We place and run reception equipment in hospitals and office lobbies, and our own technicians keep it going.
We need a figure-shaped reception and guidance robot on wheels that greets visitors and takes them to their destination.

1. It answers by voice and by touch screen. The picture is at least 190 mm wide, and its middle stays between 900 and 1,200 mm above the floor, for seated and standing visitors.
2. It visibly turns its attention to the visitor, and shows a direction with a gesture.
3. It leads at 0.8 m/s or more on level floors. It takes ramps of 1:12 and door sills of 13 mm, the limits of our buildings' accessibility rules.
4. It runs for six hours on a charge, goes to its dock alone and is full again within six hours.
5. It takes up no more than 550 by 550 mm of floor, stands no higher than 1,350 mm and weighs no more than 45 kg.
6. It stops from full speed within 0.5 m on a level floor, and before stairs and low obstacles. Staff can stop all motion by hand. Without power it holds on a 1:12 ramp, yet staff can release it and push it away.
7. A firm finger of 20 N anywhere on the screen neither tips the robot nor pushes the screen away.
8. Children will pull at whatever moves. It must give way without damage, and no gap that closes may go below 25 mm where a finger fits (ISO 13854).
9. It is wiped daily with hospital disinfectants, alcohol among them.
10. One technician with hand tools reaches fuses, boards and battery on site, and can replace them.
11. We need 100 a year.

# The design

**Standing still under a finger, and still crossing a sill**

The floor space and the screen's height pull against each other. A 20 N press at the top of a picture that ends 1,109 mm up tips with 20 × 1.109 = 22 N m, and the base may be only 550 mm wide. I make it 490 mm. My first mass estimate is 35 kg. The pieces as drawn add up to nearer 40 kg, still to be weighed, so I use 40 kg for stability and the limit of 45 kg for brakes.

Two driven wheels on the middle axis let the robot turn on the spot. With castors at all four corners, fixed drive wheels would hang 6.5 mm in the air when one pair stands on a 13 mm sill. So the drive wheels are sprung, with 10 mm of travel down and 14 mm up. Each has two springs of 1.4 N/mm, pressed 19 mm, which give 27 N apiece. With the wheels' own weight the tyres bear about 160 N and the castors 230 N.

Swivel castors are the usual choice, but their contact point wanders. With 35 mm of trail the rear pair could stand 130 mm from the axis, and would lift at 230 × 0.130 = 30 N m. Omni wheels have no trail. They stay at 165 mm and lift at 38 N m backward, or 230 × 0.152 = 35 N m sideways. I take four of 125 mm. To climb 13 mm, a pair needs 0.77 of its load, 115 × 0.77 = 89 N. The tyres grip with 160 × 0.7 = 112 N, and the motors peak at 2 × 7 / 0.07 = 200 N.

The drives are 140 mm hub motors with 3 N m each, so 86 N together. A 1:12 ramp pulls a 45 kg robot with 37 N. Each motor carries a spring-applied brake of 3 N m, again 86 N for the two. From 1 m/s, with 0.15 s of delay, that stops 45 kg in 0.15 + 1 / (2 × 1.9) = 0.41 m. Two pull knobs at the rear lift the brakes through cables without power.

Each wheel sits on a milled aluminium carrier that slides on two hardened 10 mm rods. The tyre's middle is 66 mm outboard of the rods. Plain bushes 55 mm long would be pressed at their ends with 81 × 66 / 55 = 97 N and drag with about 29 N, over half of the wheel's 53 N of spring force. Long ball bushes avoid that.

**Seeing the floor ahead**

A laser scanner looks out through a slot 186 mm above the floor, in a recess under the skirt's front edge. Two line sensors beside it look down 15 degrees from 194 mm and meet the floor 640 mm ahead of the base, which is beyond the 0.41 m stop. Four drop sensors look down at the corners.

**A face that looks at people**

A screen in the chest would lie below the shoulders, which end at 873 mm, so it would miss the 900 mm minimum. I put a 10.1 inch display, 217 mm wide, in the head with its middle at 1,041 mm. The same two axes that aim the screen then show attention: 45 degrees of yaw each way, and a nod from 20 up to 15 down.

For yaw, a 3.3 kg head with its mass about 0.13 m out reaches 55 deg/s in 0.2 s with some 0.3 N m. A 0.7 N m gear motor through 30:90 teeth gives 1.9 N m after losses. The sleeve it turns runs in two 35 mm bearings and is bored to 24 mm for the cables. Spur gears let a hand turn the head back, as far as two steel stops.

The nod is different. The head's weight asks about 1.7 N m, and a finger at the top of the picture, 149 mm above the axis, presses with 3.0 N m the other way. A worm gear motor holds without power. A slip hub set to 3 N m protects its 3.5 N m gearbox when someone forces the head. The nod axis lies 25 mm ahead of the neck's, so that the chin clears the shoulders.

The arms only point, so each has one shoulder axis, from 20 back to 60 forward, and no elbow. Its servo is limited to 1.5 N m, so a pull of 1.5 / 0.243 = 6 N at the tip moves the arm. The servo drives through a pin in a slotted crank, so its axis needn't line up exactly with the arm's shaft. That shaft is 12 mm stainless in two ball bearings.

**One spine, and skins that carry little**

Load-bearing shells would need thick walls, and would have to come off in service. I use a welded steel column instead, 50 mm square with a 2 mm wall. A 20 N press at the top of the screen bends its foot with 19 N m, which is 3 MPa. The main loom climbs inside it.

The large plain skins, base cover and skirt, are thermoformed ABS trimmed by a router; they need draft and a one-sided tool. Waist, torso, head and the three large trims are injection moulded, because their bosses, laps, keys and changing wall thickness can't be formed in sheet. That asks for 3 mm walls on the shells, rounded inside corners, and 3 degrees where the tool halves shut on each other. Eight moulds for 100 sets a year is a heavy outlay. Small curved pieces such as arms, collar and ear covers are sintered nylon and need no tool. Brackets are laser-cut and folded steel, and shafts and housings are turned. Shells get a two-part paint against disinfectant.

The battery, 24 V and 15 Ah, lies low, ahead of the wheels' axis. Cables pass the yaw axis through the hollow sleeve, cross the nod in a free loop, and reach the arm lamps through the hollow shoulder shafts. The stop button on the back has two contacts, and either one cuts the wheels and drops the brakes.

**Putting it together and getting back in**

The chassis comes first: castors, rods, wheels, springs, battery and power board. The deck is then drawn down on the springs, and the column is bolted on. Base cover, skirt and waist follow, then the shoulder frame and yaw drive as bench-built groups, the torso shells, the head and last the arms.

For service, two screws free the skirt's back. An angled key then reaches the front's screws and the five cover screws, and the base cover lifts 220 mm.

**Check against the brief**

1. Screen: met. It is 217 mm wide, with its middle at about 1,000 to 1,090 mm over the whole nod. Voice: six microphones in the head and two loudspeakers in the back; to be tested in a busy lobby.
2. Attention and gesture: met by head and arms.
3. Speed: met, 1 m/s. Ramp: met on force, 86 N against 37 N. Sill: to be tested, as 89 N of 112 N leaves little for a wet floor, and the drive wheels need a friction of tan 35.5° = 0.71 at the sill's edge unless the robot arrives with some speed. The 0.7 assumed above falls short, so it must take sills with a run-up.
4. Running time: 360 Wh / 58 W = 6.2 h with a new battery, a thin margin on an estimated average, so to be tested; at 80 per cent capacity it is 5 h, missed. That asks for 6 × 58 / (0.8 × 24) = 18.1 Ah, so a larger pack of 19 Ah. Its 0.8 × 19 × 24 / 58 = 6.3 h when worn, and its charging in 5.4 h plus the slower last part, are to be tested too. Charging: 15 Ah at the 3.5 A left over by the computers is 4.3 h, met. Finding the dock alone: to be tested.
5. Size: met, 490 wide by 499 deep over the release knobs, and 1,197 high, or about 1,230 with the face tilted up. The changes under 7 and 8 make it 540 by 549 and about 1,250 high, still met, though the 1 mm left in depth is less than a thermoformed cover can stray, so the release knobs must sit further in. Mass: 35 to 40 kg estimated, and 2.3 kg more with the wider chassis plate (1.6 kg) and the larger pack (0.7 kg), to be weighed. Sills then ask for 97 N of the 112 N.
6. Stopping: 0.41 m, to be tested. Down a 1:12 ramp the brakes alone need at least 0.15 + 1 / (2 × 1.09) = 0.61 m, hardly less than the 0.64 m that the sensors see, or 0.62 m from the edge of the wider base. Downhill the controller must keep to 0.8 m/s: 0.12 + 0.8² / (2 × 1.09) = 0.41 m. Stop by hand: met, though raised arms may sink. Holding and hand release: met.
7. Finger: tipping met on a level floor, 22 N m, or 23 with the face tilted up, against 35, or against 28 if the robot weighs only 35 kg. On a 1:12 ramp its own weight, with its centre about 350 mm up, adds some 11 N m, which leaves almost nothing: to be tested. The base must grow to 540 mm, with castors 25 mm further out for 230 × 0.177 = 41 N m, and ballast to 40 kg if it is lighter. The head is not proven at the edges. At the top the press alone comes to the slip hub's 3 N m, and only the head's weight works against it; at the side it asks 20 × 0.108 = 2.2 N m of a yaw motor that gives 1.9 continuously and 4 at peak. To be tested.
8. Yielding: arms and yaw give way as far as their stops, and the nod slips at 3 N m. A hard pull against a stop, or sideways on an arm, is to be tested. Finger gap at the chin: it depends on the controller. The shapes alone would let the chin come within about 6 mm of the shoulder at full yaw and nod. The controller therefore allows less nod as the head turns, to keep 25 mm, and a touch foil under the chin lifts the head. Without power a hand can still close it, so the head must sit more than 25 − 6 = 19 mm higher, as the shoulder slopes under it. To be tested. Finger gap between arm and flank: missed. At mid-arm it closes from about 25 to 9 mm as a raised arm comes down, though the arm is driven with only about 1.5 / 0.12 = 13 N. Just below the shoulder the flank lies only 195 − 190 = 5 mm from the arm, so the arms must sit at least 25 − 5 = 20 mm further out, with the gap at the shoulder worked out anew.
9. Disinfectant: to be tested. Paint should bear it, but the visor and the arm insets are laser-cut acrylic, which alcohol can craze at the edges. Both must be polycarbonate instead, milled and only then hard-coated, edges included.
10. Service: fuses and boards to be tested. The power board, which holds the fuses, lies under the deck, with 36 mm of height free above the rear panel, and its front screws are 75 mm in from the deck's side, between wheel and castor. Battery missed: its strap is 93.5 mm tall with 23 mm free above it, and two of its screws lie behind the pack under the deck, so a new pack means raising the deck with all that stands on it. It needs a clamp that opens at the front, where the pack can slide out, and its leads, now plugged in behind it, must come off there too.
11. Volume: the processes suit 100 a year; tooling is not costed.

The robot is also no support for a person. About 35 N at screen height starts to lift a castor. The wider base makes that 39 N, and ballast up to the full 45 kg only 47 N, too little if a child hangs on or a visitor leans: the arms must break away sooner, and a notice on the robot must warn against leaning. Neither keeps a child from pulling it over by the head: that risk is still open.

The model that follows doesn't have these changes yet. Base, ballast, arms, head height, ramp speed, the notice and the pull on the head hold up its release, because people could be hurt.

design.py (build123d, millimetres) builds the pieces and their assembly, and ends with product, the parts list, where each made piece names the folder of its shop programs. Its other words: bodies: what moves as one, the first standing still; joins: how the copies of a body hold; joints: a tree, each at 0 in the pose drawn; holds_by: the pair that keeps a setting, or hand, or load; stops: copies that meet at the end of a range; loops: pins that close a linkage; couples: gears, screws, belts and cables; rolls: how it runs on the floor; springs: their two ends; cables: drawn only; order: each copy with the way it comes from, and how far; show: about six seconds of the product at work; along: threaded on before the wire is fixed; yearly: how many are made in a year; spec: the ratings, loads, sizes and flows of such a product; drives: what moves each axis; tools: tool points with their payload; tolerances: datums, sizes and fits that matter, by piece. Part 1 of 5:

FILE: design.py
"""Reception and guidance robot: two sprung hub motors, a head that turns and nods, and two flipper arms."""

import math
from bisect import bisect
from collections import namedtuple
from functools import cache
from itertools import accumulate, pairwise

from build123d import *


# ---- Skin. The robot looks toward -y; bearings round the body count from the front, in degrees.
SPINE_Y = 44  # column, neck, shoulders, ears and the seams of torso and head
WALL, SEAM, BOND = 3, 0.6, 0.1  # moulded wall, gap between fixed shells, glue line
LAP, TONGUE, REBATE = 3, (1.5, 2.85), 1.3  # the halves of torso and head lap: length, depths of the tongue's faces and of the rebate under the skin
LAP_GAP, LAP_ROOM = 0.8, 1.3  # between their rims, and ahead of the tongue: both halves seat on their bracket before they meet
SHUT_OFF, CORNER_R, WELL_WALL = 3, WALL / 2, 2.2  # draft where cavity shuts on core, radius of inside corners, wall of the screw wells
GRILLE_SLOT = 3.2

BASE_W, BASE_R, BASE_Z, BASE_DRAFT = 490, 111, 32, 2.6
BASE_WALL, BASE_LEDGE, BASE_BLEND = 2.7, 11, 3
BASE_EDGE = [(0, 115), (38, 115), (50, 121), (65, 150), (85, 172), (115, 170), (140, 164), (180, 164)]  # bearing, top of the upright wall
PORT_W, PORT_TOP = 156, 120  # notch for the rear panel

SKIRT_R, SKIRT_Z, SKIRT_TAPER, SKIRT_WALL = 186, 310, 0.145, 2.8  # a cone of that radius at that height
SKIRT_LOW = [(0, 190), (15, 190), (21, 194), (27, 206), (39, 236), (54, 268), (70, 293), (90, 310), (120, 318), (180, 318)]
SKIRT_TOP = [(0, 449), (13, 454), (26, 468), (42, 491), (60, 512), (90, 526), (130, 520), (180, 512)]
# The skirt comes off in two halves, with a seam down each side
SEAM_STRIP, SEAM_STRIP_Z = (16, 186, 2), 420  # bonded into the front half, it backs the other
RECESS = 19  # between base cover and skirt
SCAN_W, SCAN_H, SCAN_Z = 140, 8, 186  # slot for the laser under the skirt's edge

WAIST_R, WAIST_Z, WAIST_H, WAIST_DRAFT, WAIST_BORE = 128, 420, 178, 1, 170
WAIST_LOW = [(0, 478), (15, 482), (30, 493), (48, 512), (67, 531), (90, 542), (130, 538), (180, 530)]
WAIST_TOP = [(0, 542), (15, 544), (30, 552), (50, 566), (70, 577), (100, 584), (140, 580), (180, 574)]
TRIM_PLAY, TRIM_SLEEVE, KEY_W, KEY_DEEP, KEY_H = 0.3, 10, 4, 1.4, 4  # the trims' bonding sleeves, and what stops and clocks them on the waist
CHEST_KEYS, SKIRT_KEYS = (-140, 0, 140), (-90, 0, 90, 180)
TRIM_CREASE = 0.3, 0.5  # the skirt trim's two facets meet at these shares of its width and its height

TORSO_ROWS = [  # z, half width, y of the chest, y of the back
    (550, 152, -146, 150), (580, 163, -157, 159), (620, 175, -166, 168), (662, 183, -168, 174), (705, 188, -166, 177), (750, 190, -159, 177),
    (800, 190, -147, 172), (821, 189, -131, 165), (841, 187, -98, 150), (856, 181, -56, 132), (864, 157, -22, 110), (870, 112, 4, 86), (873, 80, 16, 72)]
TORSO_FULL, TORSO_LEAN = 2.42, 0.04  # fullness of the section; the lean from the seam is the draft
TORSO_LAPS = (626, 750), (860, 870)  # heights between which the seam laps: flanks, shoulders
HEM = [(-180, 560), (-151, 567), (-134, 583), (-90, 598), (-20, 610), (SPINE_Y, 616)], [(SPINE_Y, 616), (110, 611), (200, 598)]  # y, z of the lower edge: chest, back
HEM_GAP = 1.2  # to the chest trim, which stands on another part of the welded column
NECKLINE = 100, -119, 116  # half width, y in front, y behind
NECKLINE_FLARE = 0.5  # it opens so much more at the seam, where cavity shuts on core
PANEL_LINE = [(83, 570), (98, 792), (144, 797), (160, 890)]  # x, z
PANEL_LINE_W, PANEL_LINE_DEEP, PANEL_LINE_R = (6.6, 2.6), 2.5, 16  # wide in front and at the seam
LAPEL, LAPEL_DEEP = [(45, 776), (77, 802), (104, 833), (118, 855), (134, 890)], 0.8  # x, z of the crease from the lamp's arch over the shoulder, and the step inside it
SONAR_Y, SONAR_Z, SONAR_PITCH, SONAR_D, SONAR_RING = -169, 644, 24, 16, 28
COLLAR_STEP = [(0, 3), (25, 4), (60, 10), (90, 12), (140, 8), (180, 6)]  # bearing, depth under the neckline
NECK_ROOT = [(0, 860), (40, 862), (90, 868), (140, 865), (180, 862)]
NECK_D, NECK_TOP = 88, 900

FACE_Y, HEAD_FULL = -133, 2.45
HEAD_ROWS = (  # y, half width, chin, crown: the face half, then the back half
    [(FACE_Y, 142, 898, 1190), (-120, 146, 895, 1192), (-60, 156, 890, 1194), (0, 159, 888, 1196), (SPINE_Y, 161, 887, 1197)],
    [(SPINE_Y, 161, 887, 1197), (90, 157, 899, 1194), (130, 144, 924, 1184), (162, 117, 958, 1163), (182, 70, 1000, 1124)])
VISOR_RIM, VISOR_T, RIM_BLEND = 4, 2, 2
TAPE_T = 1  # black foam tape backs the visor, and seals it all round
SCREEN_W, SCREEN_H, SCREEN_Z = 217, 136, 1041  # 10.1 inch, 16:10
TOUCH_GLASS = 229, 149, 1  # laminated to the visor's back
DISPLAY, DISPLAY_ROOM = (230, 150, 17), 1.5  # its case, and the room round it; it meets the touch glass only through a foam gasket
TAB_W, TAB_Z, TAB_PROUD, TAB_BEVEL, TAB_BLEND = 101, 1130, 8, 7, 11  # its top rounds over into the head's rim
CAMERA_Z, CAMERA_D = 1163, 15
NECK_HOLE, NECK_HOLE_R, NECK_HOLE_MOUTH = (98, 69, 74), 42, 103  # wide, ahead of and behind the spine: room to nod; corners; wide at the seam
GUARD_GAP, GUARD_ROOM, GUARD_T, GUARD_H = 2.5, 2, 2, 20  # a guard fills that hole at every nod: its gaps to head and collar, its wall and height
GUARD_SCREW = 12, 911  # one of its screws lies so far ahead of the spine and the other behind, so that it can't swivel; their height
CHIN_FOIL, CHIN_FOIL_T = (26, -100, -32), 0.3  # touch sensor inside the chin: bearing to each side, y in front and behind
HEAD_LAPS = (-56, 56), (112, 136), (224, 248)  # bearings from the crown between which the seam laps
EAR_X, EAR_Z = 169, 1062
EAR_OUTLINE = [(-61, 1062), (-60, 1092), (-57, 1116), (-46, 1128), (-22, 1133), (15, 1136), (55, 1134), (92, 1118), (115, 1085), (118, 1045),
               (103, 1000), (68, 963), (20, 947), (-25, 943), (-50, 945), (-62, 956), (-64, 982), (-63, 1020)]  # y, z

LAMP_D, LAMP_DEEP, LAMP_DRAFT, LENS_D, LENS_RISE = 104, 16, 13, 94, 4  # chest and ears share one lamp
CHEST_LAMP, CHEST_TILT = (0, -154, 756), 11
BROW, BROW_TILT = [(63, -3), (68, -6), (73, -28)], 10  # the arch over the chest lamp: radius and height over the lamp's middle
BEZEL_DEEP, BEZEL_BORE, HOOK_W, HOOK_T, HOOK_BARB, PRINT_PLAY = 11, 90, 8, 1, 0.6, 0.3  # the lens snaps in, and a suction cup pulls it
LAMP_BOARD_D, LAMP_SCREWS, LAMP_LEAD = 84, [(-18, 0), (18, 0)], 10

SHOULDER_Z, CAP_D, CAP_X, CAP_BORE = 806, 96, 193, 66
ARM_X, ARM_SEAM, ARM_T, ARM_WALL = 195, 8, 22, 2  # inner face; seam and outer face from there
BLADE = 45, -243, 52, 29, 2.7  # top and tip from the shoulder, half width there and there, fullness
INSET = 31, -172, 19, 7, 5
INSET_T, INSET_SPLIT, CHANNEL = 2, -24, 7  # the black cap ends and the blue lens begins; the lamp's channel below them
LAMP_PLUG, LAMP_PLUG_AT = (4.3, 10, 3.7), (8.5, -11)  # under the cap

# ---- Chassis
PLATE_W, PLATE_T, PLATE_TOP = 472, 4, 34
BUMPER_W, BUMPER_BAND, BUMPER_T = 474, 10, 12
WHEEL_D, WHEEL_W, TRACK, WHEEL_ROOM = 140, 45, 390, 3  # 5.5 inch hub motor
BRAKE_D, BRAKE_L, BRAKE_Z = 84, 24, 35.1  # on the motor's axle, so far inboard of the tyre's middle
LEVER_R, LEVER_W, LEVER_EYE = 52, 8, 30  # the brake's release lever, and the eyes for its cable
AXLE_D, AXLE_FLAT, AXLE_L = 14, 6, 36
BUSH_D, BUSH_L, BUSH_SPAN, BUSH_GROOVE = 19, 55, 44, (18, 1.3)  # long linear ball bush, with grooves for DIN 471 circlips
CARRIER, CARRIER_R, CARRIER_X = (34, 92, BUSH_SPAN - 2 * BUSH_GROOVE[1]), 4, 129  # size, corners, middle
ROD_D, ROD_Y = 10, 32  # hardened shafting, h6
ROD_PILOT, ROD_THREAD, TOMMY_D, TOMMY_Z = (8, 3.5), 5, 3, 88  # its pilots stand in reamed holes; a bar in the cross hole holds it against the bolts
DROOP, BUMP = 10, 14  # wheel travel; a sill of 13 takes 6.5 of the droop, the foot of a 1:12 ramp 7
SPRING_D, SPRING_WIRE, SPRING_COILS, SPRING_FREE = 14, 1.4, 14, 70  # 27 N each as fitted: the tyres bear 160 N and the castors 230 N
SPRING_SEAT = 10.5, 20, 2  # ISO 7089 washer: it keeps the spring off the bush's seal
CASTOR_X, CASTOR_Y, CASTOR_WELL = 152, 165, (48, 116, 10)  # omni wheels have no trail: whichever way the robot has run, it takes 35 N m to lift one
CASTOR_T, CASTOR_FOOT, CASTOR_SCREWS = 4, (28, 56), [(-19, y) for y in (-18, 0, 18)]  # its bracket; the screws from the upright's face
DECK, DECK_R, DECK_Z, DECK_T = (290, 400), 70, 152, 4
DECK_PORTS = {"right": (-100, 150), "left": (100, 150), "computer": (95, -80), "converter": (-90, 108), "loom": (0, SPINE_Y)}
CLIP_BASE, CLIP_H, LANE_X, LANE_CLIPS = 14, 9, 108, (-55, 60)  # self-adhesive cable clips, and their lane under the deck
FLOOR_CLIP = 152, 88  # it leads a drop sensor's cable between tyre and castor
POST_D, POST_X, POST_Y, PILLAR_THREAD = 16, 88, 186, 15
BATTERY, BATTERY_Y, STRAP_T, STRAP_W, STRAP_HOLES = (130, 170, 90), -100, 1.5, 50, (15, 98)
BATTERY_PLAY, PAD_T, PAD_FITTED = 1, 3, 2
DRIVER, DRIVER_Y, DRIVER_HOLES = (120, 76, 33), 145, (66, 25)
POWER_BOARD, POWER_Y, POWER_HOLES = (150, 120), 136, (70, 55)
COMPUTER, COMPUTER_Y, COMPUTER_HOLES = (120, 100, 42), -78, (67, 35)
CONVERTER, CONVERTER_AT, CONVERTER_HOLES = (74, 60, 32), (-90, 25), (44, 20)  # it lies fore and aft
SCANNER_Y, SCANNER_HOLES = -171, [(-24, 0), (24, 0)]
DROP_X, DROP_Y, DROP_TURN, DROP_PITCH = 199, 179, 55, 37  # at the four corners, outside the castors' tracks
RANGER_AT, RANGER_DIP, MOUNT_SCREWS = (52, -162, 194), 15, [(-12, -10), (12, -10)]  # two fans of light through the scanner's slot meet the floor 640 ahead of the base
RANGER_DEEP, MOUNT_FOOT = 13, 3
PANEL_W, PANEL_Y, PANEL_H, PANEL_HOLES = 150, 240, 82, [(-55, 218), (55, 218)]
SWITCH_AT, SOCKET_AT, RECEIVER_AT, CONTACTS_AT = (-56, 72), (56, 72), (0, 79), [(-22, 58), (22, 58)]  # x, z on the rear panel
REAR_SONARS_AT, RELEASES_AT = [(-26, 102), (26, 102)], [(-58, 102), (58, 102)]
RELEASE_KNOB, RELEASE_DEEP = 20, 24
PLATE_WINDOWS, DECK_WINDOWS = [(-52, 52, -180, -20), (-52, 52, 16, 62)], [(-48, 48, -116, -40), (-46, 46, 122, 170), (72, 108, -45, 45)]  # from x to x, from y to y
LUG_W, LUG_H, LUG_FOOT, COVER_LUG_R, SKIRT_LUG_R = 30, 22, 10, 217, 143
COVER_LUGS = [(0, 0), (90, -105), (90, 105), (270, -105), (270, 105)]  # wall by its bearing, place along it
SKIRT_LUGS = [-70, 70, 150, 210]
BOARD_T, STANDOFF, PLUG_H = 1.6, 10, 10
POWER_PLUGS = {"battery": (-50, -51), "drives": (-29, -51), "loom": (14, -50), "computer": (48, -50), "switch": (-52, 50), "converter": (-14, 50), "dock": (20, 50), "socket": (50, 50),
               "stop": (-6, -52), "right brake": (-69, -42), "left brake": (69, -42), "lift": (-40, -38)}
K_FACTOR = 0.38  # every bend has a radius of one thickness

# ---- Column, shoulders and neck
TUBE, TUBE_WALL, TUBE_PLAY, LOOM_Z = 50, 2, 1, 680
FOOT_W, FOOT_T, FOOT_BOLTS = 110, 6, (42, 42)
TOP_Z, TOP_BOLTS = 739, (16, 40)
BULKHEAD_RIM, BULKHEAD_T, WAIST_SCREW_R = 13, 4, 105
COLUMN_PIN, COLUMN_PIN_Y = (6, 60), -15  # ahead of the loom; the bulkhead lies on it while it is welded
SHOULDER_T, FRAME_T, BRACKET_T = 4, 3, 2
UPRIGHT_X, UPRIGHT_W, CAP_SCREW_R = 166, 64, 39
SERVO_X, SERVO_FOOT, ARM_CLIP = 128.5, [(112, -18), (112, 18)], (145, -20)
CRANK_D, CRANK_R, DRIVE_PIN, SLOT_PLAY = 22, 20, (4, 12), 0.15  # a pin on the servo's horn runs in the crank's slot, so their axes needn't agree
CHEST_Y, CHEST_SCREWS = -125, [(x, z) for x in (-80, 80) for z in (635, 720)]
BACK_Y, BACK_SCREWS = 154, [(x, z) for x in (-45, 45) for z in (634, 722)]
BRACKET_X, BRACKET_Y = 52, 42  # the chest bracket's screws on the shoulder plate, from the spine
BRACKET_W, BRACKET_RIB = 196, 16  # it is a channel from chest to back
CONTROL_BOARD, CONTROL_Z, CONTROL_HOLES = (110, 80), 680, (50, 35)
SPEAKER_X, SPEAKER_Z, SONAR_LEAD = 30, 678, (-70, 672)
STOP_Y, STOP_Z, STOP_HOLE = 165, 785, 22.3  # 22 mm panel button
STOP_PLUG, STOP_PLUGS = (8, 9, 10, 17), [(-40, 112), (40, 112)]  # wide, deep, socket to each side of the sheet, top of the plug; their places on the chest bracket
SEAT_D, SEAT_L, SEAT_HOLES, PIN_D, PIN_L, PIN_R, PIN_PRESS = 64, 22, (14, 21), 8, 35, 25, 0.02  # housing of two 6001 bearings, with the stop pin
SEAT_DOWELS, YOKE_DOWEL, DOWEL_D, DOWEL_L, YOKE_DOWEL_L = [(-19, 0), (19, 0)], (0, -21), 4, 10, 24
DOWEL_SLOT, DOWEL_SLOT_DEEP = (1, 4.04), 8  # travel and width: one dowel places a housing, the other only clocks it
YOKE_DOWEL_HOLE, DOWEL_POSITION = 4.05, 0.05  # in tongue and cheeks; zone of that dowel's holes from the pilot, on which their drill jig centres
SHAFT_D, SHAFT_BORE, SHAFT_END, LEAD_HOLE, LEAD_Z = 12, 5, -17, 4, -6.5  # from the housing's foot; the arm lamp's leads run through it
FLANGE_D, FLANGE_T, FLANGE_SCREW_R, SPIGOT_D, SPIGOT_L, ARM_GRIP = 40, 5, 14, 16, 3, 5
B6001, B6807 = (12, 28, 8), (35, 47, 7)  # bore, outside, width
HOUSING_D, HOUSING_H, HOUSING_FLANGE, HOUSING_FLANGE_T, HOUSING_SCREW_R, BEARING_SPAN = 68, 80, 100, 8, 29, 40
SLEEVE_BORE, SLEEVE_FLANGE, SLEEVE_PILOT, YOKE_SCREW = 24, 56, 30, 15
MODULE, WHEEL_TEETH, PINION_TEETH, BACKLASH, GEAR_Z, GEAR_W = 1, 90, 30, 0.1, 837, 6
YAW_STOP_R, YAW_STOP_D, YAW_STOP_L, TONGUE_W = 58, 10, 22, 14
COLLAR_LEGS, NECK_PLATE_Y, COLLAR_SCREW_Z = (16, 60), 72, 811  # from the spine; the legs hook over the neck plate's flanges
YOKE_W, YOKE_D, YOKE_KNEE, HUB_X = 60, 52, 906, 59
PITCH_Y, PITCH_Z, WORM_LEAN = 19, 960, 15  # the axis lies ahead of the spine, so that the chin clears the shoulders; the motor leans back into the neck
YAW_MOTOR_OFFSET, YAW_MOTOR_RING, MESH_SCREWS, MESH_TRAVEL = 7, 31, [(56, -27), (56, 27)], 3  # the motor's plate slides to set the backlash
ZERO_R, HALL_SCREW, HALL_H, MAGNET = 39, 12, 9.5, (6, 3)
NECK_CLIP, HEAD_CLIP_Y, HEAD_LOOP = (17, 898), 30, (88, 950)  # the head cable's clips lie 104 to 120 apart over the nod, with a free loop of 168 between them
CONTROL_PLUGS = {"left servo": (-38, 32), "left lamp": (-27, 32), "yaw": (-12, 32), "zero": (4, 32), "chest lamp": (16, 32), "right lamp": (27, 32), "right servo": (38, 32),
                 "loom": (-35, -31), "pitch": (-20, -32), "head": (-2, -32), "angle": (18, -32), "sonar": (34, -32), "stop": (-49, 10), "speakers": (49, 0)}
YAW, PITCH, SWING = (-45, 45), (-20, 15), (-20, 60)  # the controller's ranges
NOD_LIMITS = [(0, 15), (10, 10), (20, 6), (30, 2), (45, -2)]  # yaw either way, and the lowest pitch that the controller allows there: the chin stays 25 off the shoulders, ISO 13854
YAW_STOP, SWING_STOP = 47, 64  # the hard stops, alike both ways; those of the pitch lie one degree beyond its range

# ---- Inside the head
TRAY_Z, TRAY_BACK, TRAY_SCREWS = 997, 160, (74, 14)
FACE_SCREWS = [(x, z) for x in (-126, 126) for z in (1016, 1080)]
DISPLAY_SCREWS = [(x, SCREEN_Z + z) for x in (-80, 80) for z in (-25, 25)]
SKULL_SCREWS = [(x, z) for x in (-36, 36) for z in (1032, 1090)]
ANDROID, ANDROID_Y, ANDROID_HOLES, ANDROID_PLUGS = (120, 80), -45, (55, 35), (30, 33)
CAMERA_Y, CAMERA_SCREWS = -117, [(-14, CAMERA_Z), (14, CAMERA_Z)]
MIC_Y, MIC_Z, MIC_D, MIC_R, MIC_HOLE, MIC_TILT, GASKET_T = -25, 1188, 64, 24, 2, 2, 5

# ---- Castor, an omni wheel as sold
CASTOR_D, CASTOR_W = 125, 43
CASTOR_AXLE, CASTOR_SLEEVE, CASTOR_HUB = 10, 16, 45  # axle bolt; outside and length of the sleeve that carries the bearings
ROLLER_D, ROLLER_L, ROLLERS = 19, 24, 9  # in each of two rows

# ---- Charging socket, as sold
SOCKET_PIN = 2.45  # centre pin
SOCKET_MOUTH = 6.3  # opening for the plug
SOCKET_FLANGE = 13.8  # flange diameter
SOCKET_FLANGE_H = 2  # flange height
SOCKET_NECK = 12  # major diameter of the neck's thread
SOCKET_FLATS = 11  # across the neck's two flats
SOCKET_LEN = 14  # neck length behind the panel's front
SOCKET_DEEP = 10  # depth that the plug enters
SOCKET_PANEL = 2  # panel thickness as drawn
SOCKET_NUT = 14  # nut, across flats
SOCKET_NUT_H = 4.3  # nut height
SOCKET_TAGS = [[0, 0], [0, -4], [0, 4]]  # solder tags, as [x, y]: centre pin, sleeve, switch
SOCKET_TAG = [2.2, 0.4, 4.5]  # tag: width, thickness, length

# ---- Shoulder servo, as sold
SERVO_CL = 40.4  # case length
SERVO_W = 20  # case width
SERVO_EARS = 54.5  # length over the ears
SERVO_ET = 2.5  # ear thickness
SERVO_HX = 49.5  # pitch of the ear holes along the case
SERVO_HY = 10  # pitch of the ear holes across the case; 0 if one hole an ear
SERVO_HOLE = 4.4  # ear hole
SERVO_UP = 10  # case top above the ears' underside
SERVO_DOWN = 26.7  # case bottom below the ears' underside
SERVO_AX = 10.1  # output's axis from the nearer end of the case
SERVO_BOSS = 13  # collar round the output, diameter
SERVO_BH = 1.6  # collar's height
SERVO_GEAR = 10  # second round cover beside the collar, diameter
SERVO_SPLINE = 5.9  # output spline's outer diameter
SERVO_TEETH = 25  # spline teeth
SERVO_SH = 3.8  # spline's height above the collar
SERVO_SCREW = 3  # horn screw's thread
SERVO_WIRE = 1.3  # width of one wire in the flat lead

# ---- Loudspeaker, as sold
SPEAKER_W = 52  # frame's width, both ways
SPEAKER_DEEP = 32  # depth behind the flange
SPEAKER_CUT = 48  # cut-out
SPEAKER_PITCH = 42  # between the screw holes, both ways
SPEAKER_HOLE = 3.4  # screw hole
SPEAKER_TRAY = 18  # basket depth
SPEAKER_MAG = 40  # magnet diameter
SPEAKER_MAG_T = 8  # magnet thickness
SPEAKER_MAG_ID = 20  # magnet's hole
SPEAKER_PLATE = 3  # thickness of each steel plate at the magnet

# ---- Pitch motor, as sold
WORM_BOX_L = 58  # gearbox length
WORM_BOX_W = 40  # gearbox width
WORM_BOX_H = 33  # gearbox height
WORM_END = 18  # from the shaft to the gearbox's far end
WORM_MOTOR = 31.5  # motor diameter
WORM_MOTOR_L = 52  # motor length
WORM_SHAFT = 8  # output shaft's diameter
WORM_OUT = 15  # shaft beyond the mounting face
WORM_FLAT = 7  # shaft across its flat
WORM_FLAT_L = 12  # length of the flat
WORM_BACK = 0  # shaft beyond the other side (0 = one shaft end)
WORM_BOSS = 13  # diameter of the bush round the shaft
WORM_BOSS_H = 1  # height of that bush
WORM_HX = 48  # fixing holes, along the gearbox
WORM_HY = 30  # fixing holes, across
WORM_SCREW = 4  # fixing thread, metric coarse
WORM_DEEP = 6  # depth of the thread

# ---- Stop button, as sold
STOP_D = 22  # threaded body in the hole
STOP_COLLAR = 29.5  # collar diameter
STOP_COLLAR_H = 11  # collar height
STOP_HEAD = 40  # mushroom head diameter
STOP_HEAD_H = 19  # head height
STOP_RISE = 39  # head's top above the panel, without a key
STOP_TRAVEL = 5  # travel to the latch
STOP_KEY_D = 0  # lock barrel in the head, 0 for twist release
STOP_PANEL = 2  # panel thickness that it is drawn for
STOP_MAX_PANEL = 5  # thickest panel
STOP_NUT = 29  # fixing ring diameter
STOP_NUT_H = 6  # fixing ring height
STOP_DEEP = 47  # depth behind the panel's front, without solder tabs
STOP_BLOCK_W = 10  # width of one contact block
STOP_BLOCK_L = 38  # length of the contact blocks
STOP_BLOCKS = 2  # contact blocks side by side
STOP_SCREW = 5.5  # head of a terminal screw, turned from behind (0: solder tabs)
STOP_TERM_W = 0  # solder tab's width (0: screw terminals)
STOP_TERM_T = 0  # solder tab's thickness
STOP_TERM_L = 0  # solder tab's length

# ---- Grommet, as sold
LOOM_HOLE = 30  # hole in the panel
LOOM_T = 2  # panel thickness
LOOM_BORE = 24  # bore, for the cable
LOOM_OD = 37  # flange diameter
LOOM_F = 2.2  # flange thickness, each side
LOOM_H = 6.4  # height over all
LOOM_SKIN = 0  # skin that closes the bore at the outer face, 0 if open


DECK_TOP, FRAME_TOP = DECK_Z + DECK_T, TOP_Z + SHOULDER_T
HOUSING_TOP, YOKE_Z = FRAME_TOP + HOUSING_H, GEAR_Z + GEAR_W
NECK_PLATE_TOP, CHEEK_Z, PITCH_AHEAD = HOUSING_TOP + FRAME_T, YOKE_Z + FRAME_T, SPINE_Y - PITCH_Y
POST_L = DECK_Z - PLATE_TOP
BUSH_Z = PLATE_TOP + DROOP
CARRIER_Z, SPRING_Z = BUSH_Z + (BUSH_L - CARRIER[2]) / 2, BUSH_Z + BUSH_L + SPRING_SEAT[2]
PINION_X = MODULE * (WHEEL_TEETH + PINION_TEETH) / 2
DISPLAY_FRONT = TOUCH_GLASS[2] + PAD_FITTED  # behind the visor
DISPLAY_BACK = DISPLAY_FRONT + DISPLAY[2]
TRAY_FRONT, TRAY_SIDE = FACE_Y + VISOR_T + DISPLAY_BACK, EAR_X - LAMP_DEEP - WALL
HEAD_CABLE_X = FRAME_T - YOKE_W / 2 + CLIP_H
UP, DOWN = (Align.CENTER, Align.CENTER, Align.MIN), (Align.CENTER, Align.CENTER, Align.MAX)
CUT = Mode.SUBTRACT
FRONT, BACK = 0, 1
SIDES = -1, 1


# ======== Curves and surfaces

def sin(a):
    return math.sin(math.radians(a))


def cos(a):
    return math.cos(math.radians(a))


def tan(a):
    return math.tan(math.radians(a))


def corners(x, y, x0=0, y0=0):
    return [(x0 + i * x, y0 + j * y) for i in (-1, 1) for j in (-1, 1)]


def circle_of(r, count, start=0):
    return [(r * cos(start + k * 360 / count), r * sin(start + k * 360 / count)) for k in range(count)]


def curve(rows, x):
    """The values at x of a smooth curve through the rows that never overshoots them."""
    xs = [r[0] for r in rows]
    k = min(max(bisect(xs, x) - 1, 0), len(rows) - 2)
    rate = lambda i: [(v - u) / (xs[i + 1] - xs[i]) for u, v in zip(rows[i][1:], rows[i + 1][1:])]
    slope = lambda i: [2 * p * q / (p + q) if p * q > 0 else 0 for p, q in zip(rate(max(i - 1, 0)), rate(min(i, len(rows) - 2)))]
    h = xs[k + 1] - xs[k]
    t = (x - xs[k]) / h
    return [(1 + 2 * t) * (1 - t) ** 2 * a + t * (1 - t) ** 2 * h * p + t * t * (3 - 2 * t) * b + t * t * (t - 1) * h * q
            for a, b, p, q in zip(rows[k][1:], rows[k + 1][1:], slope(k), slope(k + 1))]


def along(rows, share):
    """The row that lies at this share of the way over the surface."""
    run = [0, *accumulate(math.hypot(b[0] - a[0], max(abs(v - u) for u, v in zip(a[1:], b[1:]))) for a, b in pairwise(rows))]
    return curve([(s, *r) for s, r in zip(run, rows)], share * run[-1])


def level(rows, a):
    """The height at bearing a of an edge that is alike on left and right."""
    return curve([(-rows[1][0], rows[1][1]), *rows, (360 - rows[-2][0], rows[-2][1])], abs((a + 180) % 360 - 180))[0]


def polar(r, a, z):
    return Vector(r * sin(a), -r * cos(a), z)


def oval(a, full):
    """A point of the unit outline between a circle (2) and a square."""
    r = (abs(sin(a)) ** full + abs(cos(a)) ** full) ** (-1 / full)
    return r * sin(a), r * cos(a)


def loop(points):
    return Wire([Edge.make_spline(list(points), periodic=True, parameters=list(range(len(points) + 1)))])


def rings(profile, step=5):
    """profile(bearing) gives the corners of a section; this gives each corner's points all round."""
    return list(zip(*(profile(-180 + k * step) for k in range(round(360 / step)))))


def swept(section, smooth=(), capped=False):
    """The solid that a section sweeps. smooth: (first, last) rings that one curved face joins. capped: flat ends in place of a closed section."""
    wires, ends, faces, k = [loop(r) for r in section], dict(smooth), [], 0
    while k < len(wires) - capped:
        last = ends.get(k, k + 1)
        faces += Shell.make_loft([wires[i % len(wires)] for i in range(k, last + 1)]).faces() if k in ends else [
            Face.make_surface_from_curves(wires[k].edge(), wires[last % len(wires)].edge())]
        k = last
    return Solid(Shell(faces + ([Face(wires[0]), Face(wires[-1])] if capped else []))).fix()


def under(point, a, s, depth, middle):
    """The point that lies so deep under the surface point(a, s)."""
    p = point(a, s)
    if not depth:
        return p
    normal = (point(a + 0.1, s) - point(a - 0.1, s)).cross(point(a, s + 0.001) - point(a, s - 0.001)).normalized()
    return p + normal * math.copysign(depth, normal.dot(Vector(middle) - p))


def facing(origin, way, x=None):
    """A place whose z points that way."""
    return Plane(origin, x or ((0, way[0], 0) if way[0] else (1, 0, 0)), way).location


def peg(d, length, draft):
    """Stands on z = 0 and widens by the draft."""
    return Solid.make_cone(d / 2, d / 2 + length * tan(draft), length)


def cup(d, length, draft, r):
    """A peg whose foot is rounded."""
    body = peg(d, length, draft)
    return body.fillet(r, body.faces().sort_by(Axis.Z)[0].edges())


def rooted(room, *cups):
    """The room inside a shell, less the cups that stand in it, each rounded into the wall."""
    rest = room.cut(*cups).solid()
    return rest.fillet(CORNER_R, new_edges(room, *cups, combined=rest).filter_by(GeomType.LINE, reverse=True))


def turned(*points):
    """A section (r, z) turned about z."""
    with BuildPart() as part:
        with BuildSketch(Plane.XZ):
            Polygon(*points, align=None)
        revolve(axis=Axis.Z)
    return part.part


def boss(d, length, hole, deep):
    """A screw boss with its mouth on z = 0 and its root toward +z."""
    return peg(d, length, 0.6) - peg(hole, 9, -0.55) - peg(0.9 * hole, deep, -0.6)


Moulding = namedtuple("Moulding", "outer room bosses notches windows tongues", defaults=[()])  # notches are open toward the seam, windows toward the outside


def moulded(shell):
    with BuildPart() as part:
        add(shell.outer)
        add(shell.room.cut(*shell.bosses) if shell.bosses else shell.room, mode=CUT)
        for opening in (*shell.notches, *shell.windows):
            add(opening, mode=CUT)
        for tongue in shell.tongues:
            add(tongue)
    return part.part


def lap(edge, side):
    """Along these points of a seam, which run clockwise as seen from the front: the front half's tongue, or the back half's rebate."""
    inward = [Vector(0, 1, 0).cross(edge[min(k + 1, len(edge) - 1)] - edge[max(k - 1, 0)]).normalized() for k in range(len(edge))]
    rows = list(zip(edge, inward)) if side else list(zip(edge, inward))[1:-1]
    lean = LAP * tan(1.5)
    ends = ((-LAP_GAP, REBATE, 2 * WALL), (LAP + LAP_ROOM, REBATE + lean, 2 * WALL)) if side else ((-LAP_GAP / 2, *TONGUE), (LAP, TONGUE[0] + lean, TONGUE[1] - lean))
    sections = []
    for y, *depths in ends:
        near, far = (Edge.make_spline([p + n * depth + (0, y, 0) for p, n in rows], parameters=list(range(len(rows)))) for depth in depths)
        sections.append(Wire([near, Edge.make_line(near @ 1, far @ 1), far, Edge.make_line(far @ 0, near @ 0)]))
    return Solid.make_loft(sections, ruled=True)


# ======== Base cover, skirt and waist

def skirt_r(z):
    return SKIRT_R - SKIRT_TAPER * (z - SKIRT_Z)


def waist_r(z):
    return WAIST_R + (z - WAIST_Z) * tan(WAIST_DRAFT)


def base_r(a, z):
    """From the middle to the base's upright wall."""
    s, c = sorted((abs(sin(a)), abs(cos(a))))
    flat, r = BASE_W / 2 - BASE_R, BASE_R - (z - BASE_Z) * tan(BASE_DRAFT)
    if s * (flat + r) <= c * flat:
        return (flat + r) / c
    return flat * (s + c) + math.sqrt(r * r - (flat * (c - s)) ** 2)


def base_section(a, depth):
    """Foot, blend, slope, blend and ledge of the base cover, so deep under its outside."""
    def corner(b, k):
        edge, top = level(BASE_EDGE, b), level(SKIRT_LOW, b) - RECESS
        r, z = ((base_r(b, BASE_Z), BASE_Z), (base_r(b, edge), edge), (skirt_r(top), top), (skirt_r(top) - BASE_LEDGE, top))[k]
        return polar(r, b, z)

    def on(k, distance):
        length = (corner(a, k + 1) - corner(a, k)).length
        share = distance / length if distance > 0 else 1 + distance / length
        below = polar(150, a, -100)
        return under(lambda b, s: corner(b, k) * (1 - s) + corner(b, k + 1) * s, a, share, depth, below)

    def blend(k):
        start, end = on(k - 1, -BASE_BLEND), on(k, BASE_BLEND)
        turn = (on(k - 1, 0) - start).normalized() - (on(k, 2 * BASE_BLEND) - end).normalized()
        return start, (start + end) / 2 + turn * ((end - start).length / 8), end

    ramp = math.asin((corner(a + 0.1, 3) - corner(a - 0.1, 3)).normalized().Z)
    return [corner(a, 0) - polar(depth, a, 0), *blend(1), *blend(2), corner(a, 3) - Vector(0, 0, depth / math.cos(ramp))]


def make_base_cover():
    with BuildPart() as cover:
        add(swept(rings(lambda a: base_section(a, 0) + base_section(a, BASE_WALL)[::-1], 3), [(1, 3), (4, 6), (9, 11), (12, 14)]))
        with BuildSketch(Plane.XZ.offset(-BASE_W / 2)):
            with Locations((0, 0)):
                RectangleRounded(PORT_W, 2 * PORT_TOP, 6)
        extrude(amount=10, both=True, mode=CUT)
    return cover.part


def base_trim_section(a):
    z = level(SKIRT_LOW, a) - RECESS
    r = skirt_r(z)
    return [polar(r - i, a, z + h) for i, h in ((1, 1), (1, 3), (7, 5), (12, RECESS + 8), (15.5, RECESS + 8), (10, 2), (10, 0.2))]


def make_base_trim():
    with BuildPart() as trim:
        add(swept(rings(base_trim_section, 3)))
        with BuildSketch(Plane.XZ):
            with Locations((0, SCAN_Z)):
                SlotOverall(SCAN_W, SCAN_H)
        extrude(amount=BASE_W / 2, mode=CUT)
    return trim.part


def skirt_cone(depth, low=150, high=570):
    return Solid.make_cone(skirt_r(low) - depth, skirt_r(high) - depth, high - low, Plane.XY.offset(low))


def skirt_edge(rows, a):
    return polar(skirt_r(level(rows, a)), a, level(rows, a))


def skirt_half(side):
    """Each quarter's edges are square to its own middle, as the router trims them."""
    with BuildPart() as half:
        for middle in (180 * side - 45, 180 * side + 45):
            out = polar(1, middle, 0)
            low, top = (Edge.make_spline([p - out * p.dot(out) for p in (skirt_edge(rows, middle + a) for a in range(-51, 52, 3))], parameters=list(range(35)))
                        for rows in (SKIRT_LOW, SKIRT_TOP))
            outline = Face(Wire([low, Edge.make_line(low @ 1, top @ 1), top, Edge.make_line(top @ 0, low @ 0)]))
            quadrant = Solid.make_box(300, 300, 600, Plane((0 if out.X > 0 else -300, SEAM / 2 if side else -300 - SEAM / 2, 0)))
            add((skirt_cone(0) - skirt_cone(SKIRT_WALL)) & quadrant & Solid.extrude(outline, out * 300))
    return half.part


def make_skirt_front():
    return skirt_half(FRONT)


SKIRT_LUG_PLACES = [Rot(0, 0, a) * Pos(0, -SKIRT_LUG_R, WAIST_Z) for a in SKIRT_LUGS]
SKIRT_SCREW = facing((0, SKIRT_LUG_R - skirt_r(WAIST_Z + LUG_H / 2), LUG_H / 2), (0, -1, SKIRT_TAPER))  # on the skirt's outside, from a lug
SKIRT_SCREW_PLACES = [place * SKIRT_SCREW for place in SKIRT_LUG_PLACES[2:]]  # two, at the back


def make_skirt_back():
    shell = skirt_half(BACK)
    with BuildPart() as half:
        add(shell)
        with Locations(*SKIRT_SCREW_PLACES):
            Cylinder(4.5 / 2, 4 * SKIRT_WALL, mode=CUT)
    return half.part


def lug(reach):
    """A gusseted block with its screw on the origin; it runs out toward -y."""
    with BuildPart() as block:
        with BuildSketch(Plane.YZ):
            Polygon((-reach, 0), (7, 0), (7, LUG_FOOT), (-7, LUG_FOOT), (-16, LUG_H), (-reach, LUG_H), align=None)
        extrude(amount=LUG_W / 2, both=True)
    return block.part


def make_cover_lug():
    wall = base_r(0, PLATE_TOP) - BASE_WALL - BOND / 2 - COVER_LUG_R
    heel, rim = PLATE_W / 2 + PRINT_PLAY - COVER_LUG_R, BASE_Z - BOND - PLATE_TOP
    with BuildPart() as part:
        add(lug(wall + 5))
        split(bisect_by=Plane((0, -wall, 0), z_dir=(0, cos(BASE_DRAFT), -sin(BASE_DRAFT))))
        with BuildSketch(Plane.YZ):  # a heel against the plate's edge squares it, and the cover's rim stands on its toe
            Polygon((-heel, 0), (0.4 - wall, 0), (0.4 - wall, rim), (-wall - 1.6, rim), (-wall - 1.6, -PLATE_T), (-heel, -PLATE_T), align=None)
        extrude(amount=LUG_W / 2, both=True)
        Cylinder(2.5, LUG_FOOT, align=UP, mode=CUT)  # heat-set insert M4
    return part.part


def make_skirt_lug():
    with BuildPart() as part:
        add(lug(30))
        add(Pos(0, SKIRT_LUG_R, -WAIST_Z) * skirt_cone(SKIRT_WALL + 0.02), mode=Mode.INTERSECT)
        Hole(4.5 / 2)
        with Locations(SKIRT_SCREW):
            Cylinder(2.5, WALL + 10, align=DOWN, mode=CUT)  # heat-set insert M4
    return part.part


def make_seam_strip():
    with BuildPart() as part:
        with BuildSketch():
            RectangleRounded(*SEAM_STRIP[:2], 3)
        extrude(amount=SEAM_STRIP[2])
    return part.part


def waist_key(a, root, tip, inner, outer, play=0):
    """An upright bar at that bearing, between those distances from the waist's skin. It narrows by the draft from the height of its root to that of its tip."""
    def section(z):
        half = KEY_W / 2 + play + abs(tip - z) * tan(0.6)
        return Wire.make_polygon([polar(waist_r(z) + r, a, z) + polar(s * half, a + 90, 0) for r, s in ((inner, -1), (inner, 1), (outer, 1), (outer, -1))])
    return Solid.make_loft([section(root), section(tip)], ruled=True)


def chest_seat(a):
    return level(WAIST_TOP, a) + TRIM_SLEEVE + 2 - KEY_H


def skirt_seat(a):
    return level(WAIST_LOW, a) - TRIM_SLEEVE + KEY_H


def waist_shell():
    """Both trims slide on from below: the chest's up to three ribs, the skirt's up to the ends of four grooves."""
    outer = peg(2 * WAIST_R, WAIST_H, WAIST_DRAFT)
    room = Pos(0, 0, WALL) * peg(2 * (WAIST_R - WALL), WAIST_H, WAIST_DRAFT)
    outer, room = (s.fillet(r, s.edges().sort_by(Axis.Z)[:1]) for s, r in ((outer, 2 * WALL), (room, WALL)))
    ribs = [Pos(0, 0, -WAIST_Z) * waist_key(a, WAIST_Z + WAIST_H, chest_seat(a), -1, KEY_DEEP) for a in CHEST_KEYS]
    grooves = [Pos(0, 0, -WAIST_Z) * waist_key(a, WAIST_Z - 1, skirt_seat(a), -KEY_DEEP, 1, 2 * BOND) for a in SKIRT_KEYS]
    holes = [Pos(x, y, -1) * peg(d, WALL + 2, -1) for d, places in ((WAIST_BORE, [(0, 18)]), (4.6, circle_of(WAIST_SCREW_R, 4, 45))) for x, y in places]
    return Moulding(outer + ribs - grooves, room, [], [], holes)


def make_waist():
    return moulded(waist_shell())


def skirt_trim_section(a):
    """Two facets from the skirt's top edge to the waist, with a lip inside the skirt and a bonding sleeve on the waist."""
    z, top = level(SKIRT_TOP, a) + 1.6, level(WAIST_LOW, a)
    r, w, low = skirt_r(z), lambda h: waist_r(h) + TRIM_PLAY, top - TRIM_SLEEVE
    crease_r, crease_z = r + TRIM_CREASE[0] * (w(top) - r), z + TRIM_CREASE[1] * (top - z)
    return [polar(i, a, h) for i, h in ((r, z), (r, z + 1.2), (crease_r, crease_z), (w(top) + 1, top), (w(top), top), (w(low), low), (w(top) + 2, low), (w(top) + 2.5, top - 4),
                                        (crease_r - 2, crease_z - 2.6), (r - 6.5, z + 1), (r - 6, z - 6), (r - 4, z - 6), (r - 3.6, z))]


def skirt_trim_keys():
    return [waist_key(a, skirt_seat(a) - KEY_H - 0.5, skirt_seat(a), TRIM_PLAY - KEY_DEEP, 1.5) for a in SKIRT_KEYS]


def make_skirt_trim():
    with BuildPart() as trim:
        add(swept(rings(skirt_trim_section)))
        add(skirt_trim_keys())
    return trim.part


# ======== Torso

def torso_at(row, a, side):
    z, half, *depths = row
    s, c = oval(a, TORSO_FULL)
    return Vector(half * s * (1 - TORSO_LEAN * c), SPINE_Y + (depths[side] - SPINE_Y) * c, z)


def half_and_bearing(a):
    return (FRONT, a) if abs(a) <= 90 else (BACK, math.copysign(180, a) - a)


@cache
def torso_body(side, depth, past):
    """Half of the torso, so deep under its skin; it ends so far past the seam."""
    point, sections, steps = lambda a, s: torso_at(along(TORSO_ROWS, s), a, side), [], 30
    for k in range(steps + 1):
        points = [under(point, a, k / steps, depth, (0, SPINE_Y, 700)) for a in range(-99, 100, 9)]
        if k in (0, steps):
            points = [Vector(p.X, p.Y, points[11].Z - (0 if k else depth)) for p in points]
        sections.append(Wire([Edge.make_spline(points, parameters=list(range(len(points)))), Edge.make_line(points[-1], points[0])]))
    way = 1 if side else -1
    return Solid.make_loft(sections).split(Plane((0, SPINE_Y - way * past, 0), z_dir=(0, way, 0)))


def torso_top(x, y):
    """The height of the shoulders over a point of the floor."""
    low, high = 780, TORSO_ROWS[-1][0]
    while high - low > 0.001:
        z = (low + high) / 2
        half, *depths = curve(TORSO_ROWS, z)
        c = (y - SPINE_Y) / (depths[y > SPINE_Y] - SPINE_Y)
        inside = abs(x / half / (1 - TORSO_LEAN * c)) ** TORSO_FULL + abs(c) ** TORSO_FULL < 1
        low, high = (z, high) if inside else (low, z)
    return low


def neckline(a, side, inset=0):
    half, *depths = NECKLINE
    depth, flare = depths[side] - SPINE_Y, NECKLINE_FLARE * (1 - cos(a)) ** 10
    return Vector((half + flare - inset) * sin(a) * (1 - TORSO_LEAN * cos(a)), SPINE_Y + (depth - math.copysign(inset, depth)) * cos(a), 0)


def torso_notches(side):
    """What is open toward the seam: all below the hem, the neckline and the shoulders."""
    way, (first, *_, last) = 1 if side else -1, HEM[side]
    hem = [Vector(-300, y, curve(HEM[side], y)[0]) for y in (first[0] + (last[0] - first[0]) * k / 40 for k in range(-1, 42))]
    below = Wire([Edge.make_spline(hem), *Wire.make_polygon([hem[-1], (-300, hem[-1].Y + 5, 400), (-300, hem[0].Y - 5, 400), hem[0]], close=False).edges()])
    neck = Edge.make_spline([neckline(a, side) + (0, 0, 812) for a in range(-96, 97, 6)])
    return [Solid.extrude(Face(below), (600, 0, 0)),
            Solid.extrude(Face(Wire([neck, Edge.make_line(neck @ 1, neck @ 0)])), (0, 0, 200)),
            *(facing((s * 150, SPINE_Y - way, SHOULDER_Z), (s, 0, 0), (0, -way, 0)) * Solid.make_cylinder(CAP_D / 2 + 1.5, 150) for s in (-1, 1))]


def torso_laps(side):
    seam = [along(TORSO_ROWS, k / 200) for k in range(201)]
    return [lap([torso_at(row, 90 * s, side) for row in seam if low < row[0] < high][::-s], side) for low, high in TORSO_LAPS for s in SIDES]


def brow(depth=0):
    """A low mound round the chest lamp, so deep under its skin. It stands out only where the chest falls back."""
    rim = [(r - depth * sin(a), h - depth * cos(a)) for (r, h), a in zip(BROW, (0, 45, 90))]
    return facing(CHEST_LAMP, (0, -cos(BROW_TILT), sin(BROW_TILT))) * turned((0, rim[0][1]), *rim, (0, rim[-1][1]))


def panel_line(hand, wall=0):
    """The groove that runs up the chest and over one shoulder; with a wall, the bead behind it."""
    outlines = []
    for y, width in zip((-160, SPINE_Y + 0.5 + wall / 2), PANEL_LINE_W):
        with BuildLine() as line:
            FilletPolyline(*[(hand * x, z) for x, z in PANEL_LINE], radius=PANEL_LINE_R)
        outlines.append(Plane.XZ.offset(-y) * line.wire().offset_2d(width / 2 + wall))
    return Solid.make_loft(outlines, ruled=True) - torso_body(FRONT, PANEL_LINE_DEEP + wall, 2)


def lapels():
    """The skin that is sunk between the two creases, the neckline and the lamp's arch."""
    outlines = []
    for y, inset in ((-160, 0), (SPINE_Y + 0.5, 2)):
        left, right = (Edge.make_spline([Vector(s * (x - inset), y, z + inset) for x, z in LAPEL]) for s in SIDES)
        outlines.append(Wire([left, Edge.make_line(left @ 1, right @ 1), right, Edge.make_line(right @ 0, left @ 0)]))
    arch = facing(CHEST_LAMP, (0, 1, 0)) * Pos(0, 0, -10) * peg(2 * BROW[-1][0], 60, 1)
    return Solid.make_loft(outlines, ruled=True) - arch - torso_body(FRONT, LAPEL_DEEP, 2)


def lamp_socket(wall=0):
    """The tapered seat of a lamp, sunk from z = 0; with a wall, its outside."""
    return Pos(0, 0, -LAMP_DEEP - wall) * cup(LAMP_D + 2 * BOND + 2 * wall - 2 * (LAMP_DEEP + wall) * tan(LAMP_DRAFT), LAMP_DEEP + wall + 10, LAMP_DRAFT, CORNER_R + wall)


def screw_well(place, d=10, hole=4.6):
    """A sunk seat whose floor's back lies at the place: its cup, and its opening."""
    return place * cup(d + 2 * WELL_WALL, 45, 1, CORNER_R), place * (Pos(0, 0, WALL) * cup(d, 45, 1, WELL_WALL / 2) + Pos(0, 0, -1) * peg(hole - 2 * tan(SHUT_OFF), WALL + 2, SHUT_OFF))


def sonar_outline():
    with BuildSketch() as outline:
        with GridLocations(SONAR_PITCH, 0, 2, 1):
            Circle(SONAR_RING / 2)
        Rectangle(SONAR_PITCH, SONAR_D)
    return outline.sketch


CHEST_PLACE = facing(CHEST_LAMP, (0, -cos(CHEST_TILT), sin(CHEST_TILT)))
SONAR_PLACE = facing((0, SONAR_Y, SONAR_Z), (0, -1, 0))
STOP_PLACE = facing((0, STOP_Y, STOP_Z), (0, 1, 0))


def torso_front_shell():
    bosses = [facing((x, CHEST_Y, z), (0, -1, 0)) * boss(9, 45, 5, 23) for x, z in CHEST_SCREWS]  # for heat-set inserts M4
    floor = lambda x, y: (CHEST_PLACE * Pos(x, y, -LAMP_DEEP - WALL / 2)).position + (0, 4, 0)
    holes = [facing(floor(*at), (0, -1, 0)) * peg(d, 8, SHUT_OFF) for d, places in ((3.8, LAMP_SCREWS), (LAMP_LEAD, [(0, 0)])) for at in places]
    sonar = SONAR_PLACE * Pos(0, 0, -2 * WALL) * Solid.extrude_taper(sonar_outline().face(), (0, 0, 2 * WALL), -SHUT_OFF)
    return Moulding(torso_body(FRONT, 0, -LAP_GAP / 2) + brow() - lapels(), rooted(torso_body(FRONT, WALL, 1) + brow(WALL), CHEST_PLACE * lamp_socket(WALL)),
                    [*bosses, panel_line(-1, 2), panel_line(1, 2)], torso_notches(FRONT),
                    [panel_line(-1), panel_line(1), (CHEST_PLACE * lamp_socket()).fuse(*holes), sonar], torso_laps(FRONT))


def make_torso_front():
    return moulded(torso_front_shell())


def grille(place, lengths, pitch, deep):
    """Tapered slots that run along +z from the place; their sizes hold half-way."""
    less = deep * tan(SHUT_OFF)
    with BuildPart() as slots:
        for k, length in enumerate(lengths):
            with BuildSketch():
                with Locations((0, (k - (len(lengths) - 1) / 2) * pitch)):
                    SlotOverall(length - less, GRILLE_SLOT - less)
            extrude(amount=deep, taper=-SHUT_OFF)
    return place * slots.part


def torso_back_shell():
    wells = [screw_well(facing((x, BACK_Y, z), (0, 1, 0))) for x, z in BACK_SCREWS] + [screw_well(STOP_PLACE * Pos(0, 0, -WALL), 46, STOP_HOLE)]
    grilles = [grille(facing((x, BACK_Y + 10, SPEAKER_Z), (0, 1, 0)), (22, 36, 42, 44, 42, 36, 22), 6.5, 20) for x in (-SPEAKER_X, SPEAKER_X)]
    return Moulding(torso_body(BACK, 0, -LAP_GAP / 2), rooted(torso_body(BACK, WALL, 1), *(w[0] for w in wells)), [], torso_notches(BACK) + torso_laps(BACK),
                    [w[1] for w in wells] + [slots.transform_geometry(Matrix()) for slots in grilles])


def make_torso_back():
    return moulded(torso_back_shell())

def chest_trim_section(a):
    """The bevel from the torso's hem down to the waist, with a bonding sleeve on the waist."""
    (side, b), z = half_and_bearing(a), 590
    for _ in range(20):
        hem = torso_at((z, *curve(TORSO_ROWS, z)), b, side)
        z = curve(HEM[side], hem.Y)[0]
    a, r, z = math.degrees(math.atan2(hem.X, -hem.Y)), math.hypot(hem.X, hem.Y), z - HEM_GAP
    low, top, w = level(WAIST_TOP, a), chest_seat(a) + KEY_H, lambda h: waist_r(h) + TRIM_PLAY
    return [polar(i, a, h) for i, h in ((r, z - 1.2), (r, z), (r - 3.5, z), (w(low) + 3, low + 6), (w(low) + 2.4, top), (w(top), top), (w(low), low), (w(low) + 1.5, low))]


def chest_trim_notches():
    return [waist_key(a, chest_seat(a) + 2 * KEY_H, chest_seat(a), -1, 3.6, 2 * BOND) for a in CHEST_KEYS]


def make_chest_trim():
    with BuildPart() as trim:
        add(swept(rings(chest_trim_section, 3)))
        add(chest_trim_notches(), mode=CUT)
    return trim.part


def collar_floor(a, inset, lift=0):
    """A point on the ledge that runs round inside the neckline."""
    side, b = half_and_bearing(a)
    edge = neckline(b, side)
    return neckline(b, side, inset) + (0, 0, torso_top(edge.X, edge.Y) - level(COLLAR_STEP, a) + lift)


def collar_section(a):
    """Ledge, yoke and neck, down the inside and back."""
    step, root, r = level(COLLAR_STEP, a) + 2, level(NECK_ROOT, a), NECK_D / 2
    neck = lambda radius, z: polar(radius, a, z) + (0, SPINE_Y, 0)
    foot, top, drop = collar_floor(a, step), neck(r + 2, root), Vector(0, 0, WALL + 0.3)
    crown = (foot + top) / 2 + (0, 0, (top - foot).length / 40)
    return [collar_floor(a, SEAM) - drop, collar_floor(a, SEAM + 0.1), foot, crown, top, neck(r, root + 2), neck(r - 0.6, NECK_TOP),
            neck(r - 2.8, NECK_TOP), neck(r - 2.3, root), top - drop, crown - drop, foot - drop]


COLLAR_SCREW_PLACES = [facing((s * COLLAR_LEGS[0], SPINE_Y + way * (NECK_PLATE_Y + WALL), COLLAR_SCREW_Z), (0, way, 0)) for way in SIDES for s in SIDES]


def make_collar():
    body = swept(rings(collar_section), [(2, 4), (9, 11)])
    leg, back, tip = COLLAR_LEGS[1], NECK_PLATE_Y + WALL, COLLAR_SCREW_Z - 5 - NECK_PLATE_TOP
    with BuildPart() as collar:
        add(body)
        for x, y in corners(*COLLAR_LEGS, 0, SPINE_Y):  # legs that stand on the neck plate
            wall = [p.Z for p, _ in body.find_intersection_points(Axis((x, y, NECK_PLATE_TOP), (0, 0, 1)))]
            add(Pos(x, y, NECK_PLATE_TOP) * peg(6, sum(wall) / len(wall) - NECK_PLATE_TOP, 0.6))
        for way in SIDES:  # and hook over its flanges
            with BuildSketch(*(Plane((s * COLLAR_LEGS[0], SPINE_Y, NECK_PLATE_TOP), (0, way, 0), (way, 0, 0)) for s in SIDES)):
                Polygon((leg, 0), (NECK_PLATE_Y, 0), (NECK_PLATE_Y, tip + 1), (NECK_PLATE_Y + 1, tip), (back, tip), (back, 4), (leg, 14), align=None)
            extrude(amount=4, both=True)
        with Locations(*COLLAR_SCREW_PLACES):
            Hole(3.4 / 2, WALL)
    return collar.part


def make_collar_trim():
    def section(a):
        step = level(COLLAR_STEP, a)
        return [collar_floor(a, i, h) for i, h in ((SEAM, BOND), (SEAM, step), (2, step), (step + 1.6, 1.2), (step + 1.6, BOND))]
    with BuildPart() as trim:
        add(swept(rings(section)))
    return trim.part


def make_shoulder_cap():
    """Its outer face lies on z = 0."""
    r, deep = CAP_D / 2, CAP_X - UPRIGHT_X
    with BuildPart() as cap:
        add(turned((CAP_BORE / 2, 0), (CAP_BORE / 2, -2.4), (r - 5, -2.4), (r - 2.4, -5), (r - 2.4, -12), (r, -12), (r, -4), (r - 4, 0)))
        with Locations((0, -CAP_SCREW_R, -1), (0, CAP_SCREW_R, -1)):
            Cylinder(4, deep - 1, align=DOWN)
        with Locations((0, -CAP_SCREW_R, -deep), (0, CAP_SCREW_R, -deep)):
            Cylinder(2.3 / 2, 11, align=UP, mode=CUT)
    return cap.part


def make_sonar_sleeve():
    with BuildPart() as sleeve:
        with BuildSketch():
            add(sonar_outline())
            with GridLocations(SONAR_PITCH, 0, 2, 1):
                Circle(SONAR_D / 2 - 0.25, mode=CUT)  # grips the transducer
        extrude(amount=5)
    return sleeve.part


# ======== Lamps

def make_lamp_bezel():
    r, seat, bore = LAMP_D / 2, LENS_D / 2 + PRINT_PLAY, BEZEL_BORE / 2
    return turned((r, 0), (r, 0.8), (r - 1, 1.5), (seat, 1.5), (seat, -1.5), (bore, -1.5), (bore, -BEZEL_DEEP), (r - BEZEL_DEEP * tan(LAMP_DRAFT), -BEZEL_DEEP))


def make_lamp_lens():
    r, top, stem, catch = LENS_D / 2, 1.2 + LENS_RISE, BEZEL_BORE / 2 - PRINT_PLAY, PRINT_PLAY - BEZEL_DEEP - 0.1
    barb = PRINT_PLAY + HOOK_BARB
    hooks = turned((stem, -1), (stem, catch), (stem + barb, catch - barb), (stem + barb, catch - 1.3), (stem, catch - 3), (stem - HOOK_T, catch - 3), (stem - HOOK_T, -1))
    with BuildPart() as lens:
        with PolarLocations(stem, 3, 90):
            Box(HOOK_W, HOOK_W, 2 * LAMP_DEEP)
        add(hooks, mode=Mode.INTERSECT)
        with BuildSketch(Plane.XZ):
            with BuildLine():
                TangentArc((0, top), (r, 1.2), tangent=(1, 0))
                Polyline((r, 1.2), (r, -1.5), (r - 2, -1.5))
                TangentArc((0, top - 2.7), (r - 2, -1.5), tangent=(1, 0))
                Line((0, top - 2.7), (0, top))
            make_face()
        revolve(axis=Axis.Z)
    return lens.part


def make_lamp_board():
    with BuildPart() as board:
        Cylinder(LAMP_BOARD_D / 2, BOARD_T, align=UP)
        with Locations(*LAMP_SCREWS):
            Hole(3.2 / 2)
    return board.part


# ======== Arms: the shoulder is the origin, z points outward and y up

def blade(sizes, a, grow=0):
    top, tip, wide, narrow, full = sizes
    s, c = oval(a, full)
    return Vector(s * ((wide + narrow) / 2 + (wide - narrow) / 2 * c + grow), (top + tip) / 2 + ((top - tip) / 2 + grow) * c, 0)


def blade_loop(sizes, z, grow=0):
    return loop([blade(sizes, a, grow) + (0, 0, z) for a in range(0, 360, 10)])


def blade_dome(flat, margin, start, end, wall=0):
    """Rounds over from the blade's outline at the seam to a flat face."""
    sections = []
    for turn in range(15, 76, 10):
        inward, upward = (cos(15) - cos(turn)) / (cos(15) - cos(75)), (sin(turn) - sin(15)) / (sin(75) - sin(15))
        sections.append(loop([blade(BLADE, a, -wall) * (1 - inward) + blade(flat, a, margin - wall / 2) * inward + (0, 0, start + (end - start) * upward) for a in range(0, 360, 10)]))
    return Solid.make_loft(sections)


def stop_slot(start, end):
    """The arc in which a stop pin runs."""
    with BuildSketch() as slot:
        SlotArc(Edge.make_circle(PIN_R, start_angle=start, end_angle=end), PIN_D + 1)
    return slot.sketch


FLANGE_SCREWS, SEAT_SCREWS = circle_of(FLANGE_SCREW_R, 3, 270), corners(*SEAT_HOLES)
ARM_SCREWS = [(0, -23), (0, -140)]


def make_arm_inner():
    """Solid: it is the arm's spar."""
    top = ARM_T - CHANNEL - ARM_WALL
    with BuildPart() as spar:
        add(blade_dome(BLADE, -7, ARM_SEAM, 0))
        with Locations(*[(x, y, top) for x, y in ARM_SCREWS]):
            Cylinder(3.5, top - 1, align=DOWN)
            Cylinder(2.3 / 2, top - 1.4, align=DOWN, mode=CUT)
        with Locations(*[(x, y, ARM_SEAM) for x, y in FLANGE_SCREWS]):
            CounterBoreHole(4.5 / 2, 8.4 / 2, ARM_SEAM - ARM_GRIP)
        Hole(SPIGOT_D / 2 + PRINT_PLAY)
        extrude(stop_slot(90 - SWING_STOP, 90 + SWING_STOP), amount=ARM_T, both=True, mode=CUT)  # alike both ways: one piece serves left and right
    return spar.part
